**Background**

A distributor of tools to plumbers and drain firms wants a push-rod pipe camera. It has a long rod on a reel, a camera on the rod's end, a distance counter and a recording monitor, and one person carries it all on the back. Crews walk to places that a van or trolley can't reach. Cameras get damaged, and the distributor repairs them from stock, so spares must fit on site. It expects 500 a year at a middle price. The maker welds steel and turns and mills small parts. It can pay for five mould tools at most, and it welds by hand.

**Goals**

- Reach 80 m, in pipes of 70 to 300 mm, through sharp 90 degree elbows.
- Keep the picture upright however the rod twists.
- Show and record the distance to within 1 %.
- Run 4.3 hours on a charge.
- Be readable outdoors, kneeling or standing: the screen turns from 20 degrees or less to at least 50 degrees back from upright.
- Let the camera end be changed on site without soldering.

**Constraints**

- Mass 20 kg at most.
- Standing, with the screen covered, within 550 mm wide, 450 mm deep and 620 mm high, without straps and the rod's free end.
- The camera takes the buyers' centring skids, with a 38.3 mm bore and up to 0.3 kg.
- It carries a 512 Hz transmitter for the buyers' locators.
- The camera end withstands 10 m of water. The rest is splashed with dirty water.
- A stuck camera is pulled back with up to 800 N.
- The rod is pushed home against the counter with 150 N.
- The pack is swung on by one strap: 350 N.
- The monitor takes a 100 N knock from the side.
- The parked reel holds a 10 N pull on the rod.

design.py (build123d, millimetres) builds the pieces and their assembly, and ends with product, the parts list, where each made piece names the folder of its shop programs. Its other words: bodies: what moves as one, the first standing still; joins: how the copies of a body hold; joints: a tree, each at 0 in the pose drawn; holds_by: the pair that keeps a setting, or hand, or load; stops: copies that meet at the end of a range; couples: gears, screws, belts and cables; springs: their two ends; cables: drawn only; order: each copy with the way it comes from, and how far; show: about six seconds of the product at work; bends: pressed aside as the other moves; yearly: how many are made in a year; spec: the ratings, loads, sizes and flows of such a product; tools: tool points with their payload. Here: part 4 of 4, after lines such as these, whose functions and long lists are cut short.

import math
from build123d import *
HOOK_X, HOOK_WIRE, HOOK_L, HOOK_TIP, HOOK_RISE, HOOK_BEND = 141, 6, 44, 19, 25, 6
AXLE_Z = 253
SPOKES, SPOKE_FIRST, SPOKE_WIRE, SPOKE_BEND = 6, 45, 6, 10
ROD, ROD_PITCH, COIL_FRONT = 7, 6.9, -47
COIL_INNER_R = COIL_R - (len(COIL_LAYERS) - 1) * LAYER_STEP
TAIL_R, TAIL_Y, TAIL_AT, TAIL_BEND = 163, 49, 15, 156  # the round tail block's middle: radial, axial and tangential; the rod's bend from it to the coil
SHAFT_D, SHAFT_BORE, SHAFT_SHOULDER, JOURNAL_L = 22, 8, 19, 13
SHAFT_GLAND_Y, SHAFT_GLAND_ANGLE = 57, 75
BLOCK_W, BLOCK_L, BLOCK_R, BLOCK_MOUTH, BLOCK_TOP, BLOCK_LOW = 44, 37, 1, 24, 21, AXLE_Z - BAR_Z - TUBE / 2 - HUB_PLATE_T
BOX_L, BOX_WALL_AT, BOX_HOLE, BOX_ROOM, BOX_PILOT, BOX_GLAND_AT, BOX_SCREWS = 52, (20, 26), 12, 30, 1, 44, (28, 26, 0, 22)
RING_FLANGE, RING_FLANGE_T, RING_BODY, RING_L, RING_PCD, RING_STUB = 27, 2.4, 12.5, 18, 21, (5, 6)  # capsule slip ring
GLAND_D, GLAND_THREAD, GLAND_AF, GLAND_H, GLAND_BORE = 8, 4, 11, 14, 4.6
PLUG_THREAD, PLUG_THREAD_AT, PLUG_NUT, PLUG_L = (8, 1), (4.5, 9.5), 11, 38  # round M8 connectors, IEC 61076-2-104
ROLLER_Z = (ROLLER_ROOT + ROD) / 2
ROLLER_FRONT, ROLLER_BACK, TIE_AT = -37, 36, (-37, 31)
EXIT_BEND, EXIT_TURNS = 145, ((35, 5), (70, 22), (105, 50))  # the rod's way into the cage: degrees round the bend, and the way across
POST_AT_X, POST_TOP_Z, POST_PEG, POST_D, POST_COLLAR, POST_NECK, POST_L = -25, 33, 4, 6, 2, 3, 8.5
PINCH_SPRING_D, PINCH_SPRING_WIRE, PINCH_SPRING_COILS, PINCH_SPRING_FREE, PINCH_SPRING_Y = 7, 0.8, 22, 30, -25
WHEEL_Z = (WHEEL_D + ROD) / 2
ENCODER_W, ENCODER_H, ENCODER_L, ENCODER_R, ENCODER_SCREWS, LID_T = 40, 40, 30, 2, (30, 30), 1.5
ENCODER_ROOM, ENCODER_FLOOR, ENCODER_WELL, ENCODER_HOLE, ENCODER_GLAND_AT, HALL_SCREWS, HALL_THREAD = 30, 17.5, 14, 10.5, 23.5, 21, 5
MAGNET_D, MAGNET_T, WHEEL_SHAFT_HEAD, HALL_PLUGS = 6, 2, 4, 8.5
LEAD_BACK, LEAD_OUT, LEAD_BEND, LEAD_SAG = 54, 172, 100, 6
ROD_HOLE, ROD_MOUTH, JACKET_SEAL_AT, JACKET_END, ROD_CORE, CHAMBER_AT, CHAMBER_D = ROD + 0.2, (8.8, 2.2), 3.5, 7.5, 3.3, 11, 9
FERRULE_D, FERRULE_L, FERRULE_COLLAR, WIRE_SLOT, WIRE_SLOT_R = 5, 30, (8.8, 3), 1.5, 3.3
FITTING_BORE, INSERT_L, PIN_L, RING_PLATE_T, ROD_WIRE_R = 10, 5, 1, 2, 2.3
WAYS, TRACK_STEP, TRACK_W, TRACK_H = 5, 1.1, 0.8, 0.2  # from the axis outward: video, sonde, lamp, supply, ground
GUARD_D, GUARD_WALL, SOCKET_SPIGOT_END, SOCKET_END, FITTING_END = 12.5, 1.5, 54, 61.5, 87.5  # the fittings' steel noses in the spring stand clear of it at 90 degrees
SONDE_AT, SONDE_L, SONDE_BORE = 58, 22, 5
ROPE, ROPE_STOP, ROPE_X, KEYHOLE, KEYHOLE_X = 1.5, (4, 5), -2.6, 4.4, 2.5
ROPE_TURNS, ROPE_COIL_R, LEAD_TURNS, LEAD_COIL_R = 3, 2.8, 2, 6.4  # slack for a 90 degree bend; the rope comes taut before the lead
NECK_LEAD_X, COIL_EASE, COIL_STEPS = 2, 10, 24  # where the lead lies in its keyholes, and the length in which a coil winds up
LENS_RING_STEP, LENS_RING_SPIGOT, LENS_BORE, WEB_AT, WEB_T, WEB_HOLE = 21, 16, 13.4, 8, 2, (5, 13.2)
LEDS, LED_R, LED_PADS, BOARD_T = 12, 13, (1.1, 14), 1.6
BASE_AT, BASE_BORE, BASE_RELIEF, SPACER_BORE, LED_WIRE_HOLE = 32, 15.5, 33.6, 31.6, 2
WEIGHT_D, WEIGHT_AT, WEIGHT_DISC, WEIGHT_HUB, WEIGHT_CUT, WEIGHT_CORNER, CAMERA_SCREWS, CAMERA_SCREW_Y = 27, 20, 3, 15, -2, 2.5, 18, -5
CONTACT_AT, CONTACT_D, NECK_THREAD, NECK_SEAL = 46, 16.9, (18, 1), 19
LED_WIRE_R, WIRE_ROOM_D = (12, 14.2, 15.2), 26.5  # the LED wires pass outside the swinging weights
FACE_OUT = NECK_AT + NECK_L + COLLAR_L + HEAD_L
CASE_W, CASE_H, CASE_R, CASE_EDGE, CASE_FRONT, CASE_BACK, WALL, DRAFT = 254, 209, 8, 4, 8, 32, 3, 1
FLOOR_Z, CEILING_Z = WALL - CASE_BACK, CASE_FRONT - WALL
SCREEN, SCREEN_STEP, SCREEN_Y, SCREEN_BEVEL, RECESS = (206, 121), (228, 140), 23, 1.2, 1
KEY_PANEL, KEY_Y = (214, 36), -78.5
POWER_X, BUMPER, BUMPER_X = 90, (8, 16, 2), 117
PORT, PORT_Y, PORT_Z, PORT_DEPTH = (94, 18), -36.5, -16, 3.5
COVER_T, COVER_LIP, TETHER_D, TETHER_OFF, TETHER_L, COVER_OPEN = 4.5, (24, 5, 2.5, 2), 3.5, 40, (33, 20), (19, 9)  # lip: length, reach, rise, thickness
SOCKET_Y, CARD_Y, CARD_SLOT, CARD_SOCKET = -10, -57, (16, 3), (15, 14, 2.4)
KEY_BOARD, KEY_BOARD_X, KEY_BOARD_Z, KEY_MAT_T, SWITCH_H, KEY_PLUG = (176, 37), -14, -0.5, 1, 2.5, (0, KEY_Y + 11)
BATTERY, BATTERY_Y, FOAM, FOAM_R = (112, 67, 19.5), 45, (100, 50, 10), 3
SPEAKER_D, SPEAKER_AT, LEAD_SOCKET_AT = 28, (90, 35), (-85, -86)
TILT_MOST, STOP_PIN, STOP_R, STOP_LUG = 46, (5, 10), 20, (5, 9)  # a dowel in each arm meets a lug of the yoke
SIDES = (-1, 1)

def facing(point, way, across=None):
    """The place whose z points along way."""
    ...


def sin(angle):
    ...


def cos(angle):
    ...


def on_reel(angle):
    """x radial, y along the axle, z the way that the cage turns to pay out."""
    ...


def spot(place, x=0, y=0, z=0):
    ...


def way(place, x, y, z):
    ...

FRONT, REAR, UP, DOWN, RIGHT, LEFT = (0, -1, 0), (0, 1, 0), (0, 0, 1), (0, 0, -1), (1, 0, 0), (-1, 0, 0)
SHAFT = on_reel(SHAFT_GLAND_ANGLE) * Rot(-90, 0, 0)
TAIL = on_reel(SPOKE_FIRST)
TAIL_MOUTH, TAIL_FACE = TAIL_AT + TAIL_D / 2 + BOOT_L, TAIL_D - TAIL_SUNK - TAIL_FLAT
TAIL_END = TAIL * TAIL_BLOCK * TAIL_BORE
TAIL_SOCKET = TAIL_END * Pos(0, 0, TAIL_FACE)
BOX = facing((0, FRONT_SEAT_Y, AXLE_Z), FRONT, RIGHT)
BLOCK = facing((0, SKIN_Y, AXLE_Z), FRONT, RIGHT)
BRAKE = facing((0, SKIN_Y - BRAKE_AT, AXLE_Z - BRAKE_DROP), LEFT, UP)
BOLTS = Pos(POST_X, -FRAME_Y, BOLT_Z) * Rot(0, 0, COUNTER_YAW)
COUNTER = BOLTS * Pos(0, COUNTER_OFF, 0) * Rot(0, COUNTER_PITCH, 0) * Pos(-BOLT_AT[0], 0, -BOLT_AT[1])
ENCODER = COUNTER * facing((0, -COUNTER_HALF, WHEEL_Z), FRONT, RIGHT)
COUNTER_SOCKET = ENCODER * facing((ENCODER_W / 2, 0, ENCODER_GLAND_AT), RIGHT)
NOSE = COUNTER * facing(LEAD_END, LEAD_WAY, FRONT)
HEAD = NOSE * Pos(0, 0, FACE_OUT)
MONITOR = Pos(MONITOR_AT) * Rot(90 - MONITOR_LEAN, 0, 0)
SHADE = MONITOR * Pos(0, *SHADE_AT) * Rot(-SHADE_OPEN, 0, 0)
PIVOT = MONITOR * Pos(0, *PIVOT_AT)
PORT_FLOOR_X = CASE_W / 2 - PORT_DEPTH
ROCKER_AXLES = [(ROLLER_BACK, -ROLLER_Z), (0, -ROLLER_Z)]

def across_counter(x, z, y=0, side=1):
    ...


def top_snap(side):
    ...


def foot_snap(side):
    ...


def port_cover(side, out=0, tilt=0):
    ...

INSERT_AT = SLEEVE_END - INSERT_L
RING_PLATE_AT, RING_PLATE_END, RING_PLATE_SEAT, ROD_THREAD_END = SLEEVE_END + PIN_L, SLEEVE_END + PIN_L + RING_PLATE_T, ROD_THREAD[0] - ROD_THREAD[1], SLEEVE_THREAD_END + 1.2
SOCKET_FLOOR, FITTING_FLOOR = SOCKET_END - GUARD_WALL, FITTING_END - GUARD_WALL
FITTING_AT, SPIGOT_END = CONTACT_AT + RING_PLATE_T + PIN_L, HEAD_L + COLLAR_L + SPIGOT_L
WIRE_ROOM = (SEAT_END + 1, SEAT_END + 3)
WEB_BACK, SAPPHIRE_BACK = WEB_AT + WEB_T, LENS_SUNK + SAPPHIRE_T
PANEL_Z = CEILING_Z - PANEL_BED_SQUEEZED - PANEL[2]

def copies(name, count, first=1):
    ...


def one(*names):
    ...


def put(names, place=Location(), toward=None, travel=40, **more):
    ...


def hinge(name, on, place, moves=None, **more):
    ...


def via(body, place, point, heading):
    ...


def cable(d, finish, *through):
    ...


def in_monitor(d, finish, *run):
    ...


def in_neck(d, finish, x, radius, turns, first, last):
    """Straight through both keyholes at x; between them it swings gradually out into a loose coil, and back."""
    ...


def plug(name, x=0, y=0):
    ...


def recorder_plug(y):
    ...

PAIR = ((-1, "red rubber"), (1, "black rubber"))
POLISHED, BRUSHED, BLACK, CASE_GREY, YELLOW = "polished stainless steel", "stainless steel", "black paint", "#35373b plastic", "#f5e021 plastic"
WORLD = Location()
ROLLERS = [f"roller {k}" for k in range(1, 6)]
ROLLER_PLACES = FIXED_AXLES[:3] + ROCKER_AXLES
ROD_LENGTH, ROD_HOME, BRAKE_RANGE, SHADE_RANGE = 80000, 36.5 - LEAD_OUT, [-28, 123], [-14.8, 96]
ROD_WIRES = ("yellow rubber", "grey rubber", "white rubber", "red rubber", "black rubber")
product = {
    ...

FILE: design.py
    "bodies": {
        "frame": one("Right side"),
        "reel": [*one("Hub shaft", "Cage ring", "Rod coil", "Rod tail", "Tail plate", "Tail block", "Rod boot", "Tail socket", "Gland", "Slip ring rotor", "Drive hose", "Bore plug"), *copies("Spoke", SPOKES), *copies("Tail screw", 2),
                 *copies("Hub inner ring", 2), "Core ferrule-2", "Cable plug-2"],
        "brake": ["Brake lever-1", "Brake washer-2"],
        "rocker": [*copies("Rocker axle", 2), *copies("Rocker arm", 2), *copies("Rocker screw", 4), "Spring post-2"],
        **{body: [f"Roller-{k + 1}"] for k, body in enumerate(ROLLERS)},
        "wheel": [*one("Measuring wheel", "Wheel shaft", "Set screw", "Magnet"), *copies("Wheel inner ring", 2)],
        "rod": [*one("Rod lead", "Core ferrule", "Rod sleeve", "Fill screw", "Jacket seal", "Sleeve seal", "Ring plate", "Neck socket", "Rope stop", "Neck spring"), "Pin insert-2"],
        "head": [*one("Neck fitting", "Sonde", "Pin insert", "Neck seal", "Head base", "Head seal", "Contact plate", "Head shell", "Heat sleeve", "LED board", "LED window", "Lens ring", "Sapphire",
                      "Window seal", "Lens seal"), "Rope stop-2", *copies("Level outer ring", 2)],
        "camera": [*one("Spindle", "Weight", "Counterweight", "Camera", "Brush sleeve"), "Set screw-2", *copies("Camera screw", 2), *copies("Level inner ring", 2)],
        "monitor": [*one("Monitor yoke", "Rear shell", "Front shell", "Display bed", "Display", "Panel plate", "Keypad", "Key board", "Power button", "Button nut", "Battery", "Battery foam", "Recorder",
                         "Power board", "Loudspeaker", "Charge socket", "Video socket", "Lead socket", "Lead socket nut", "Lead plug"), *copies("Key screw", 8),
                    *[c for name in ("Yoke screw", "Yoke insert", "Case screw", "Panel screw", "Recorder screw", "Power screw") for c in copies(name, 4)],
                    *[c for name in ("Bumper", "Socket nut", "Port cover", "Shade washer", "Knob washer", "Shade spring", "Shade knob", "Shade nut", "Nut plate") for c in copies(name, 2)]],
        "shade": [*one("Hood", "Lid"), *copies("Lid nut", 4), *copies("Lid screw", 4)],
    },
    "joins": [
        # TIG welds of the frame and the cage; the butt welds and those of the crush sleeves and guard bushes are dressed flush
        ["Right side-1", "Left side-1", "weld"], ["Handle-1", "Right side-1", "weld"],
        *[[bush, side, "weld"] for side, first in (("Left side-1", 1), ("Right side-1", 5)) for bush in copies("Guard bush", 4, first)],
        *[[piece, side, "weld"] for piece in (*copies("Cross tube", 2), "Front strip-1", "Hub plate-1") for side in one("Left side", "Right side")],
        *[[f"{piece}-{k + 1}", side, "weld"] for piece in ("Hook", "Top eye", "Foot eye") for k, side in enumerate(one("Left side", "Right side"))],
        *[["Back plate-1", tube, "weld"] for tube in copies("Cross tube", 2)], *[[sleeve, "Handle-1", "weld"] for sleeve in copies("Crush sleeve", 2)],
        *[[spoke, other, "weld"] for spoke in copies("Spoke", SPOKES) for other in one("Hub shaft", "Cage ring")], *[["Tail plate-1", f"Spoke-{k}", "weld"] for k in (1, SPOKES)],
        ["Rod coil-1", "Spoke-1", "linked"],  # the coil springs outward into all six spokes
        *[["Drive hose-1", c, "press"] for c in one("Hub shaft", "Slip ring rotor")],  # it turns the slip ring, and takes up run-out
        ["Cushion-1", "Back plate-1", "glue"], ["Bore plug-1", "Hub shaft-1", "press"],
        # the outer rings of hub and counter are pressed against a shoulder, with retaining compound
        ["Hub outer ring-1", "Slip ring box-1", "press"], ["Hub outer ring-2", "Bearing block-1", "press"],
        *[[c, "Encoder box-1", "press"] for c in copies("Wheel outer ring", 2)],
        *[[c, "Head base-1", "glue"] for c in copies("Level outer ring", 2)],  # a sliding fit with retaining compound, which leaves these thin rings their play
        ["Shelf pin-1", "Counter bracket-1", "press"], ["Counter nut-1", "Counter frame-1", "press"],
        ["Spring post-1", "Counter frame-1", "weld"], ["Spring post-2", "Rocker arm-1", "weld"],  # from behind, and dressed flush
        *[[c, "Counter frame-1", "press"] for c in copies("Encoder nut", 4)], ["Magnet-1", "Wheel shaft-1", "glue"],
        # the chambers of sleeve, tail block, socket and fitting are filled with epoxy, which is not drawn
        *[join for k, rod, end in ((1, "Rod lead-1", "Rod sleeve-1"), (2, "Rod tail-1", "Tail block-1"))
          for join in ([f"Core ferrule-{k}", rod, "crimp"], [f"Core ferrule-{k}", end, "glue"], [rod, end, "glue"])],
        ["Pin insert-2", "Rod sleeve-1", "glue"], ["Rod boot-1", "Tail block-1", "glue"], ["Rod boot-1", "Rod tail-1", "press"],
        ["Ring plate-1", "Neck socket-1", "glue"], ["Rope stop-1", "Neck socket-1", "glue"],
        *[[c, "Neck fitting-1", "glue"] for c in ("Rope stop-2", "Sonde-1", "Pin insert-1")],
        # a dead coil at each end of the spring is laser-welded; the neck unscrews from rod and head, and is changed as one piece
        ["Neck spring-1", "Neck socket-1", "weld"], ["Neck spring-1", "Neck fitting-1", "weld"],
        ["Contact plate-1", "Head base-1", "glue"],
        ["Heat sleeve-1", "Head base-1", "glue"], ["LED board-1", "Heat sleeve-1", "glue"], ["Sapphire-1", "Lens ring-1", "glue"],
        *[[f"Stop pin-{k}", f"Mount arm-{k}", "press"] for k in (1, 2)], *[[f"Shade nut-{k}", f"Nut plate-{k}", "press"] for k in (1, 2)],
        *[[c, "Rear shell-1", "press"] for c in copies("Yoke insert", 4)],  # knurled, and set hot
        *[[c, "Lid-1", "press"] for c in copies("Lid nut", 4)],
        *[[c, "Front shell-1", "glue"] for c in copies("Bumper", 2)], *[[c, "Rear shell-1", "snap"] for c in copies("Port cover", 2)],
        # double-sided tape
        *[["Display bed-1", c, "glue"] for c in one("Front shell", "Display")], ["Loudspeaker-1", "Rear shell-1", "glue"], ["Battery-1", "Rear shell-1", "glue"], ["Battery foam-1", "Battery-1", "glue"],
        *[[f"Snap hook-{k + 1}", eye, "snap"] for k, eye in enumerate(copies("Top eye", 2) + copies("Foot eye", 2))],
    ],
    "joints": [
        hinge("reel", "frame", BOX, holds_by=["Brake pad-1", "Hub shaft-1"]),  # at the lever's stop, 30 N of hand give 1200 N in the springs and, at a friction of 0.2, a drag of 3 N m
        {**hinge("brake", "frame", BRAKE, range=BRAKE_RANGE), "type": "screw", "pitch": 1.25},  # from tight, through a light drag, to free; the springs never lie flat. The handle is lifted and set back a tooth as the pad wears
        # the rod bends and follows the pipe, the brake holds it through the reel, and its tail block ends the stroke
        {"name": "feed", "type": "slide", "on": "frame", "moves": "rod", "at": spot(COUNTER), "axis": way(COUNTER, *LEFT), "range": [ROD_HOME, ROD_LENGTH], "holds_by": ["Brake pad-1", "Hub shaft-1"]},
        hinge("wheel", "frame", across_counter(0, WHEEL_Z)),
        hinge("rocker", "frame", across_counter(*ROCKER_AXLES[0], side=-1), range=[0, 2.4]),
        *[hinge(body, "rocker" if k > 2 else "frame", across_counter(*ROLLER_PLACES[k])) for k, body in enumerate(ROLLERS)],
        # the neck bends any way, along its whole length
        hinge("neck", "rod", NOSE * facing((0, 0, (SOCKET_SPIGOT_END + FACE_OUT - SPIGOT_END) / 2), REAR), "head", range=[-90, 90], flexes="Neck spring-1", after={"feed": 250}),
        hinge("levelling", "head", HEAD, "camera", holds_by="load"),  # it swings freely, and its own weights hang it upright
        hinge("tilt", "frame", PIVOT * facing((0, 0, 0), LEFT), "monitor", range=[0, TILT_MOST], holds_by=["Friction washer-1", "Monitor yoke-1"]),  # 6 N m of friction against 1.5 of weight
        hinge("shade", "monitor", SHADE * facing((0, 0, 0), RIGHT), range=SHADE_RANGE, holds_by=["Shade washer-1", "Hood-1"]),  # 1.5 N m against 0.4; the lock nuts keep the knobs from turning with it
    ],
    "stops": [
        {"joint": "feed", "at": ROD_HOME, "between": ["Rod sleeve-1", "Roller-2"]},
        {"joint": "brake", "at": BRAKE_RANGE[0], "between": ["Brake lever-1", "Brake stop-1"]},
        {"joint": "brake", "at": BRAKE_RANGE[1], "between": ["Brake lever-1", "Back plate-1"]},
        {"joint": "tilt", "at": 0, "between": ["Rear shell-1", "Mount arm-1"]},
        {"joint": "tilt", "at": TILT_MOST, "between": ["Monitor yoke-1", "Stop pin-1"]},
        {"joint": "shade", "at": SHADE_RANGE[0], "between": ["Lid-1", "Monitor yoke-1"]},
        {"joint": "shade", "at": SHADE_RANGE[1], "between": ["Lid-1", "Bumper-1"]},
    ],
    "bends": [["Brake spring-4", "Brake washer-2"]],
    "couples": [
        {"follows": "reel", "drive": "feed", "ratio": round(math.degrees(1 / COIL_INNER_R), 4), "cable": True},  # at the inner layer; the outer one turns the reel 8 % less
        {"follows": "wheel", "drive": "feed", "between": ["Measuring wheel-1", "Rod lead-1"], "friction": True},
        *[{"follows": body, "drive": "feed", "between": [f"Roller-{k + 1}", "Rod lead-1"], "friction": True} for k, body in enumerate(ROLLERS) if ROLLER_PLACES[k][1] < 0],  # the upper two idle
    ],
    "springs": [{"copy": "Pinch spring-1", "from": ["frame", spot(COUNTER, POST_AT_X, PINCH_SPRING_Y, POST_TOP_Z)], "to": ["rocker", spot(COUNTER, POST_AT_X, PINCH_SPRING_Y, -ROLLER_Z)]}],
    # Rails: 11.1 V 0.7 A from the battery through the 2 A fuse and the power button. From it come, through the lead, the slip ring, the rod (4 ohms a wire) and the neck:
    # the camera's supply (0.1 A, 0.5 A resettable fuse; 8 V are left of it on an empty battery), the sonde's (0.05 A, switched by the recorder), and the lamps'
    # (0.15 A at most, from a step-down converter that the recorder sets between 5 V, dark, and 9 V), with one ground for all and for the video.
    # 5 V 0.9 A from a second converter feeds recorder, display and the counter's Hall board; the recorder's own 3.3 V feeds the key board (2 mA). The charge socket takes 12.6 V 1 A
    # from the charger, through a resettable fuse. Video, the two counter channels (divided to 3.2 V), the key ladders (0.3 to 2.7 V, 3.3 at rest) and the battery's voltage (divided to 2.7 V)
    # go to 3.3 V inputs of the recorder, which drives the display and the loudspeaker, and closes its file before the battery is flat.
    # There is no motor, electric brake or stop button. Leads of 3 mm and more have several cores
    "cables": [
        # the rod between the counter and the coil
        cable(ROD, YELLOW, via("rod", COUNTER, (LEAD_BACK, 0, 0), RIGHT), via("frame", COUNTER, (LEAD_BACK + 8, 0, 0), RIGHT),
              *[via(body, COUNTER, (LEAD_BACK + EXIT_BEND * sin(a), y, EXIT_BEND * (cos(a) - 1)), (cos(a), y / EXIT_BEND, -sin(a))) for body, (a, y) in zip(("frame", "frame", "reel"), EXIT_TURNS)]),
        # the slip ring's own lead, from its plug on the tail block down the spoke and through the shaft
        cable(3, "black rubber", via("reel", TAIL_SOCKET, (0, 0, PLUG_L - 1), UP),
              via("reel", TAIL, (TAIL_R - 20, TAIL_Y, -72), LEFT), via("reel", TAIL, (118, 48, -45), (-0.5, 0, 1)), via("reel", TAIL, (104, 46, -12), (-0.5, 0, 1)), via("reel", TAIL, (85, 59, 18), (-1, 0.2, 0.3)),
              via("reel", SHAFT, (SHAFT_D / 2 + GLAND_H + 12, 0, SHAFT_GLAND_Y), LEFT), via("reel", SHAFT, (SHAFT_D / 2 - 4, 0, SHAFT_GLAND_Y), LEFT)),
        cable(3, "black rubber", via("reel", SHAFT, (SHAFT_D / 2 - 4, 0, SHAFT_GLAND_Y), LEFT), via("reel", SHAFT, (0, 0, SHAFT_GLAND_Y - 8), DOWN),
              via("reel", BOX, (0, 0, BOX_WALL_AT[1] - 1), UP)),
        # slip ring to the counter's board
        cable(3, "black rubber", via("frame", BOX, (0, 0, BOX_WALL_AT[1] + RING_L - 1), UP), via("frame", BOX, (0, 4, BOX_L - 3.5), REAR), via("frame", BOX, (0, BLOCK_TOP - 3, BOX_GLAND_AT), REAR)),
        cable(4, "black rubber", via("frame", BOX, (0, BLOCK_TOP - 3, BOX_GLAND_AT), REAR), via("frame", BOX, (0, BLOCK_TOP + GLAND_H, BOX_GLAND_AT), REAR),
              via("frame", WORLD, (8, -94, 306), (0.7, 0.1, 0.7)), via("frame", WORLD, (32, -92, 320), (1, 0, 0.5)),
              via("frame", ENCODER, (0, -ENCODER_H / 2 - GLAND_H, ENCODER_GLAND_AT), REAR), via("frame", ENCODER, (0, -ENCODER_ROOM / 2 + 1, ENCODER_GLAND_AT), REAR)),
        # counter to monitor, with a loop for the tilt
        cable(3, "black rubber", via("frame", ENCODER, (HALL_PLUGS, 0, ENCODER_GLAND_AT), RIGHT), via("frame", COUNTER_SOCKET, (0, 0, -GLAND_THREAD), UP)),
        cable(4, "black rubber", via("frame", COUNTER_SOCKET, (0, 0, PLUG_L - 1), UP), via("frame", WORLD, (136, -101, 341), (1, -0.3, -0.9)),
              via("frame", WORLD, (148, -114, 305), (0, -0.3, -1)), via("frame", WORLD, (135, -146, 210), (-0.1, -0.2, -1)), via("frame", WORLD, (122, -178, 120), (-0.4, -0.2, -1)),
              via("frame", WORLD, (62, -190, 92), (-1, 0, -0.1)), via("frame", WORLD, (10, -190, 84), LEFT), via("frame", WORLD, (-34, -190, 97), LEFT), via("frame", WORLD, (-68, -187, 87), (-1, 0.3, 0)),
              via("monitor", MONITOR, (LEAD_SOCKET_AT[0], LEAD_SOCKET_AT[1] - 16, FLOOR_Z - 47), REAR), via("monitor", MONITOR, (*LEAD_SOCKET_AT, FLOOR_Z - 34), UP)),
        # the rod's five wires, from the jacket's end through the ferrule's slots to the pin insert, and to the tail's socket
        *[cable(1, colour, *[via(body, end * Rot(0, 0, k * 360 / WAYS), (r, 0, z), UP) for r, z in ((ROD_WIRE_R, JACKET_END), (WIRE_SLOT_R, CHAMBER_AT), (WIRE_SLOT_R, last))])
          for body, end, last in (("rod", NOSE, INSERT_AT), ("reel", TAIL_END, TAIL_FACE - GLAND_THREAD)) for k, colour in enumerate(ROD_WIRES)],
        # lead and safety rope in the neck
        in_neck(3, "black rubber", NECK_LEAD_X, LEAD_COIL_R, LEAD_TURNS, [(1, 0, RING_PLATE_END)], [(1, 0, -SONDE_AT - SONDE_L), (1, 0, -FITTING_AT - INSERT_L)]),
        in_neck(ROPE, "stainless steel", ROPE_X, -ROPE_COIL_R, ROPE_TURNS, [(ROPE_X, 0, SOCKET_FLOOR - ROPE_STOP[1])], [(ROPE_X, 0, ROPE_STOP[1] - FITTING_FLOOR)]),
        # in the head: the sonde's two leads, contact plate to the LEDs, brushes to the camera
        *[cable(0.7, colour, via("head", HEAD, (0, 3.5 * y, -SONDE_AT), UP), via("head", HEAD, (0, 3.5 * y, -FITTING_AT - INSERT_L), UP)) for y, colour in PAIR],
        *[cable(0.7, colour, via("head", HEAD, (x, 5, -CONTACT_AT), UP), via("head", HEAD, (x, 8.5, -sum(WIRE_ROOM) / 2), REAR), via("head", HEAD, (x, LED_WIRE_R[0], -WIRE_ROOM[0]), (0, 0.2, 1)),
                via("head", HEAD, (x, LED_WIRE_R[1], -BASE_AT), (0, 0.2, 1)), *[via("head", HEAD, (x, LED_WIRE_R[2], z), UP) for z in (4 - BASE_AT, -WEB_BACK - 3)],
                via("head", HEAD, (math.copysign(LED_PADS[0], x), LED_PADS[1], -WEB_AT), UP)) for x, colour in ((-0.4, "red rubber"), (0.4, "black rubber"))],
        *[cable(0.7, colour, *[via("camera", HEAD * Rot(0, 0, 120 * k), (r, 0, z), UP) for r, z in ((1, -34), (2.5, -27), (1, -WEIGHT_AT))])  # fine and slack, so that the brush sleeve floats
          for k, colour in enumerate(("yellow rubber", "red rubber", "black rubber"))],
        # in the monitor: to the power board from the lead's socket, the battery, the charge socket and the power button
        in_monitor(3, "black rubber", ((*LEAD_SOCKET_AT, FLOOR_Z + 8), UP), ((-70, -86, -11), RIGHT), ((0, -76, -12), (1, 0.5, 0)), (plug("lead"), (0, 0.6, -1))),
        *[in_monitor(1.5, colour, ((32 + x, BATTERY_Y - BATTERY[1] / 2, -14), FRONT), (plug("battery", x), (0, -1, -1))) for x, colour in PAIR],
        *[in_monitor(1.5, colour, ((13 - PORT_FLOOR_X, SOCKET_Y + x, PORT_Z), RIGHT), ((-20, -5 + x, -13), RIGHT), (plug("charger", x), (1, -0.4, -1))) for x, colour in PAIR],
        *[in_monitor(1.5, "red rubber", ((POWER_X + x, KEY_Y, CASE_FRONT - RECESS - 24), DOWN), ((POWER_X + x - 4, KEY_Y + 6, -24), (-0.5, 1, 0)), ((76 + x, -62, -14), (-0.7, 1, 0)),
                     (plug("button", x), (-0.5, 1, -1))) for x in SIDES],
        # to the recorder from the power board, the display and its backlight, the key board, the loudspeaker and the video socket
        in_monitor(3, "grey rubber", (plug("recorder"), (-1, 0, 1)), (recorder_plug(4), LEFT)),
        *[in_monitor(1, colour, (plug("recorder", y=3 * x), (-1, 0, 1)), (recorder_plug(4 + 3 * x), LEFT)) for x, colour in PAIR],
        in_monitor(0.4, "white plastic", ((-60, -18, PANEL_Z), DOWN), ((-60, -25, -15), DOWN)),
        *[in_monitor(1, colour, ((-49 + x, -18, PANEL_Z), DOWN), ((-49 + x, -25, -15), DOWN)) for x, colour in PAIR],
        *[in_monitor(0.8, colour, ((KEY_PLUG[0] + x, KEY_PLUG[1], KEY_BOARD_Z - BOARD_T - 2), DOWN), ((-10 + x, -60 + x, -12), (-1, 1, -0.3)), (recorder_plug(x - 10), LEFT))
          for x, colour in ((-1.5, "red rubber"), (-0.5, "grey rubber"), (0.5, "grey rubber"), (1.5, "black rubber"))],
        *[in_monitor(1, colour, ((SPEAKER_AT[0] + x, SPEAKER_AT[1] - 9, FLOOR_Z + 2.6), (0, -1, 1)), ((66, 4 + x, -8), (-1, -0.4, 0)), ((-5, -18 + x, -7), (-1, -0.6, 0)),
                     (recorder_plug(12 + x), (-1, -0.5, -0.3))) for x, colour in PAIR],
        in_monitor(3, "yellow rubber", ((PORT_FLOOR_X - 13, SOCKET_Y, PORT_Z), LEFT), ((70, -20, -8), LEFT), ((0, -42, -7), LEFT), (recorder_plug(-3), (-1, 0, -0.4))),
    ],
    "order": [
        # the frame is welded in a jig
        put("Right side"), put("Handle", WORLD, LEFT, 80), put(copies("Crush sleeve", 2), BOLTS, FRONT), put(copies("Cross tube", 2), WORLD, LEFT, 250), put("Left side", WORLD, LEFT, 250),
        put("Back plate", WORLD, REAR), put("Hub plate", WORLD, UP), put("Front strip", WORLD, FRONT), put(copies("Hook", 2), WORLD, (0, -cos(HOOK_RISE), sin(HOOK_RISE))),
        put(copies("Top eye", 2) + copies("Foot eye", 2), WORLD, REAR),
        put(copies("Guard bush", 4), WORLD, LEFT), put(copies("Guard bush", 4, 5), WORLD, RIGHT),
        {"group": "reel", "steps": [
            put("Hub shaft"), *[put([f"Spoke-{k + 1}"], on_reel(SPOKE_FIRST + k * 360 / SPOKES), RIGHT) for k in range(SPOKES)], put("Cage ring", WORLD, FRONT, 60),
            put("Tail plate", TAIL, FRONT, 20), put("Gland", SHAFT, RIGHT, 10),
            {"group": "block", "steps": [put("Bearing block"), put(["Hub inner ring-2", "Hub outer ring-2"], BLOCK, DOWN)]}, put("@block", BLOCK, DOWN, 50),
            {"group": "box", "steps": [put("Slip ring box"), put(one("Hub inner ring", "Hub outer ring"), BOX, DOWN)]}, put("@box", BOX, UP, 30),
            # the slip ring's lead is drawn through the shaft and its gland before the bore is plugged
            {"group": "slip ring", "steps": [put(one("Slip ring", "Slip ring rotor")), put("Drive hose", BOX, DOWN)]}, put("@slip ring", BOX, UP, 60), put(copies("Slip ring screw", 3), BOX, UP, 50),
            put("Bore plug", SHAFT, UP), put(["Gland-2"], WORLD, UP, 15), put("Box seal", BOX, UP), put("Box lid", BOX, UP), put(copies("Box lid screw", 4), BOX, UP)]},
        # the reel is swung in from the left, between the upright and the hub plate. The rear block is screwed on first; the box is then slid up to the shaft's shoulder, and screwed down
        put("@reel", WORLD, LEFT, 300, turn={"at": [BLOCK_W / 2, -620, AXLE_Z], "axis": way(Rot(0, 3, 0), *UP), "angle": 32}),
        put(copies("Hub screw", 4), WORLD, REAR), put(copies("Box screw", 4), WORLD, DOWN),
        {"group": "brake", "steps": [put("Brake bush"), *[put([c], BRAKE, DOWN, 20) for c in ("Brake washer-2", *[f"Brake spring-{k}" for k in (4, 3, 1, 2)], "Brake washer-1")]]},
        put("Brake pad", BRAKE, UP, 25), put("@brake", BRAKE, UP, 25), put("Brake lever", BRAKE, UP, 20), put("Brake stop", BRAKE, UP, 50), put(copies("Stop screw", 4), WORLD, FRONT, 15),
        # the rod's tail is ended on the bench. Boot and block are pushed back along it; the ferrule is crimped on, and the wires are soldered to the socket.
        # The loose block is then drawn up and spun on to the socket, so that no wire twists; the boot is pushed home, and epoxy is injected through the block's back
        {"group": "tail", "steps": [
            put("Rod tail"), put("Rod boot", TAIL_END, UP, 60), put("Tail block", TAIL_END, UP, 60),
            put(["Core ferrule-2"], TAIL_END, UP, 50), put("Tail socket", TAIL_END, UP, 15)]},
        put("@tail", TAIL, FRONT, 20), put(copies("Tail screw", 2), TAIL, FRONT, 30), put(["Cable plug-2"], TAIL_SOCKET, UP, 15),
        # the counter
        {"group": "shelf", "steps": [put("Counter bracket"), put("Shelf pin", COUNTER, UP, 15)]}, put("@shelf", COUNTER, LEFT, 60),
        put(copies("Post bolt", 2), BOLTS, FRONT), put(copies("Post nut", 2), BOLTS, REAR, 15),
        {"group": "counter", "steps": [
            put("Counter frame"), put("Spring post", COUNTER, FRONT, 15), put("Counter nut", COUNTER, UP, 80), put(copies("Encoder nut", 4), path=[way(COUNTER, 0, 8, 0), way(COUNTER, 0, 0, 50)]),
            put(["Roller-5"], COUNTER, UP, 80), put(["Roller-4"], COUNTER, RIGHT), put(copies("Rocker axle", 2), COUNTER, REAR, 50),
            {"group": "arm", "steps": [put("Rocker arm"), put(["Spring post-2"], COUNTER, FRONT, 15)]}, put("@arm", COUNTER, FRONT), put(["Rocker arm-2"], COUNTER, REAR),
            put(["Rocker screw-1", "Rocker screw-3"], COUNTER, FRONT), put(["Rocker screw-2", "Rocker screw-4"], COUNTER, REAR),
            *[step for k, out in ((2, LEFT), (1, LEFT), (3, RIGHT)) for step in (
                {"group": f"guide {k}", "steps": [put([f"Roller axle-{k}"]), put([f"Roller-{k}"], COUNTER, REAR)]}, put(f"@guide {k}", COUNTER, out),
                put([f"Axle screw-{2 * k - 1}"], COUNTER, FRONT), put([f"Axle screw-{2 * k}"], COUNTER, REAR))],
            put(["Roller axle-4"], COUNTER, UP), put(["Axle screw-7"], COUNTER, FRONT), put(["Axle screw-8"], COUNTER, REAR), put("Pinch spring", COUNTER, FRONT),
            {"group": "encoder", "steps": [
                put("Encoder box"), *[put([f"Wheel inner ring-{k}", f"Wheel outer ring-{k}"], ENCODER, out) for k, out in ((1, DOWN), (2, UP))],
                {"group": "magnet", "steps": [put("Wheel shaft"), put("Magnet", ENCODER, UP)]}, put("@magnet", ENCODER, UP, 70),
                put("Measuring wheel", ENCODER, DOWN), put("Set screw", COUNTER, UP), put("Hall board", ENCODER, UP), put(copies("Hall screw", 2), ENCODER, UP),
                put(["Gland-3"], ENCODER, FRONT), put("Counter socket", ENCODER, RIGHT), put(["Box seal-2"], ENCODER, UP)]},
            put("@encoder", COUNTER, UP, 70), put("Encoder lid", ENCODER, UP), put(copies("Encoder screw", 4), ENCODER, UP, 45)]},
        put("@counter", path=[way(COUNTER, 0, 0, 4), way(COUNTER, -20, 68, 0), [-100, 0, -48], [0, -300, 0]]), put("Counter knob", COUNTER, DOWN, 12), put("Cable plug", COUNTER_SOCKET, UP, 15),
        # the rod is wound in, and its front end led through the counter. The sleeve is pushed back along it while the ferrule is crimped on and the wires are soldered to the insert;
        # it is then drawn up over both, and filled with epoxy through its fill hole until the vent runs
        put(one("Rod coil", "Rod lead"), in_place="wound"),
        {"group": "sleeve", "steps": [put("Rod sleeve"), put("Jacket seal", NOSE, DOWN, 10), put("Sleeve seal", NOSE, UP, 35)]}, put("@sleeve", NOSE, UP, 60),
        put("Core ferrule", NOSE, UP, 45), put(["Pin insert-2"], NOSE, UP, 15), put("Fill screw", NOSE, LEFT, 10),
        # the neck is welded, wired and potted on the bench
        {"group": "neck", "steps": [
            put("Neck fitting"), put("Neck spring", HEAD, DOWN), put("Neck socket", HEAD, DOWN, 50), put("Rope stop", HEAD, DOWN, 50), put(["Rope stop-2"], HEAD, UP, 50), put("Ring plate", HEAD, DOWN),
            put("Sonde", HEAD, UP), put("Pin insert", HEAD, UP), put("Neck seal", HEAD, UP)]},
        put("@neck", HEAD, UP),
        {"group": "head", "steps": [
            put("Head base"), *[put([f"Level inner ring-{k}", f"Level outer ring-{k}"], HEAD, UP) for k in (2, 1)], put("Spindle", HEAD, DOWN, 50),
            put(one("Contact plate", "Brush sleeve"), HEAD, DOWN), put("Weight", HEAD, UP), put(["Set screw-2"], HEAD, REAR), put("Camera", HEAD, UP), put("Counterweight", HEAD, UP), put(copies("Camera screw", 2), HEAD, UP),
            put("Head seal", HEAD, UP, 50), put("Heat sleeve", HEAD, UP), put("LED board", HEAD, UP),
            {"group": "lens", "steps": [put("Lens ring"), put("Sapphire", HEAD, UP), put("Lens seal", HEAD, UP)]}, put("@lens", HEAD, UP),
            {"group": "window", "steps": [put("LED window"), put("Window seal", HEAD, UP)]}, put("@window", HEAD, UP), put("Head shell", HEAD, UP, 60)]},
        put("@head", HEAD, UP),
        # the monitor
        {"group": "mount", "steps": [
            put("Mount base"), put(copies("Mount arm", 2), WORLD, UP, 60), put(copies("Arm screw", 2), WORLD, LEFT), put(copies("Arm screw", 2, 3), WORLD, RIGHT),
            put("Stop pin", WORLD, LEFT), put(["Stop pin-2"], WORLD, RIGHT)]},
        put("@mount", WORLD, FRONT), put(copies("Mount screw", 4), WORLD, FRONT),
        {"group": "monitor", "steps": [
            put("Rear shell"), put(copies("Yoke insert", 4), MONITOR, DOWN), put("Lead socket", MONITOR, UP, 50), put("Lead socket nut", MONITOR, DOWN),
            put("Charge socket", MONITOR, LEFT), put("Video socket", MONITOR, RIGHT), put(["Socket nut-1"], MONITOR, RIGHT, 15), put(["Socket nut-2"], MONITOR, LEFT, 15),
            put(one("Loudspeaker", "Battery", "Power board"), MONITOR, UP), put("Recorder", path=[way(MONITOR, 5, 0, 0), way(MONITOR, 0, 0, 40)]), put("Battery foam", MONITOR, UP),
            put(copies("Recorder screw", 4) + copies("Power screw", 4), MONITOR, UP),
            *[step for k, s in enumerate(SIDES, 1) for step in (
                {"group": f"nut plate {k}", "steps": [put([f"Nut plate-{k}"]), put([f"Shade nut-{k}"], MONITOR, (-s, 0, 0))]}, put(f"@nut plate {k}", MONITOR, UP))],
            put("Port cover", port_cover(-1, *COVER_OPEN), UP), put(["Port cover-2"], MONITOR, RIGHT),
            {"group": "front", "steps": [
                put("Front shell"), put("Display bed", MONITOR, DOWN), put(one("Display", "Keypad"), MONITOR, DOWN), put(one("Panel plate", "Key board"), MONITOR, DOWN), put(copies("Panel screw", 4) + copies("Key screw", 8), MONITOR, DOWN),
                put("Power button", MONITOR, UP), put("Button nut", MONITOR, DOWN), put(copies("Bumper", 2), MONITOR, UP)]},
            put("@front", MONITOR, UP), put(copies("Case screw", 4), MONITOR, DOWN), put("Monitor yoke", MONITOR, DOWN), put(copies("Yoke screw", 4), MONITOR, DOWN), put("Lead plug", MONITOR, DOWN),
            put("Shade washer", MONITOR, LEFT), put(["Shade washer-2"], MONITOR, RIGHT),
            {"group": "shade", "steps": [put("Lid"), put(copies("Lid nut", 4), SHADE, FRONT), put("Hood", SHADE, REAR, 60), put(copies("Lid screw", 4), SHADE, REAR)]},
            put("@shade", SHADE, REAR, 60), *[put([f"{name}-{k + 1}"], MONITOR, (s, 0, 0)) for k, s in enumerate(SIDES) for name in ("Knob washer", "Shade spring", "Shade knob")]]},
        put("@monitor", MONITOR, UP, 90), put(copies("Friction washer", 2), MONITOR, DOWN, 30),
        *[put([f"{name}-{k + first}"], WORLD, (s, 0, 0), 25) for k, s in enumerate(SIDES) for name, first in (("Pivot washer", 1), ("Tilt spring", 1), ("Tilt spring", 3), ("Pivot screw", 1))],
        *[put([f"Pivot nut-{k + 1}"], path=[[-s * 10, 0, 0], [0, 50, -20], [s * 200, 0, 0]]) for k, s in enumerate(SIDES)],
        # guards, cushion and straps
        put(["Rim guard-1"], WORLD, LEFT, 80), put(copies("Guard screw", 4), WORLD, LEFT), put(["Rim guard-2"], WORLD, RIGHT, 80), put(copies("Guard screw", 4, 5), WORLD, RIGHT),
        put("Cushion", WORLD, REAR), *[put([f"Snap hook-{k + 1}", f"Snap swivel-{k + 1}"], place, DOWN, 20) for k, place in enumerate(at(s) for at in (top_snap, foot_snap) for s in SIDES)], put(one("Left strap", "Right strap"), in_place="threaded"),
    ],
    "show": [
        {"move": {"shade": SHADE_RANGE[1]}, "seconds": 0.8}, {"move": {"shade": 0, "tilt": 30, "brake": 120}, "seconds": 1}, {"light": True, "seconds": 0.3},
        {"move": {"feed": 450}, "seconds": 1.6}, {"move": {"neck": 45, "levelling": 90}, "seconds": 0.8}, {"move": {"neck": 0, "levelling": 0}, "seconds": 0.6},
        {"move": {"feed": 0, "tilt": 0}, "seconds": 1.4}, {"move": {"brake": 0}, "seconds": 0.4},
    ],
    "tools": [{"on": "Head shell-1", "at": spot(HEAD), "payload_kg": 0.3}],  # a centring skid
    "spec": {"grams": 18800,
             "volts": 11.1, "watts": 8, "run_hours": 4.3,
             "loads": [{"on": "Counter frame-1", "newtons": 150, "way": way(COUNTER, *RIGHT), "at": spot(COUNTER, ROLLER_FRONT)},  # the rod is pushed home
                       {"on": "Rear shell-1", "newtons": 100, "way": list(RIGHT), "at": spot(MONITOR, -CASE_W / 2)},
                       {"on": "Top eye-1", "newtons": 350, "way": list(DOWN), "at": spot(top_snap(-1))}]},  # the pack is swung on by one strap
}
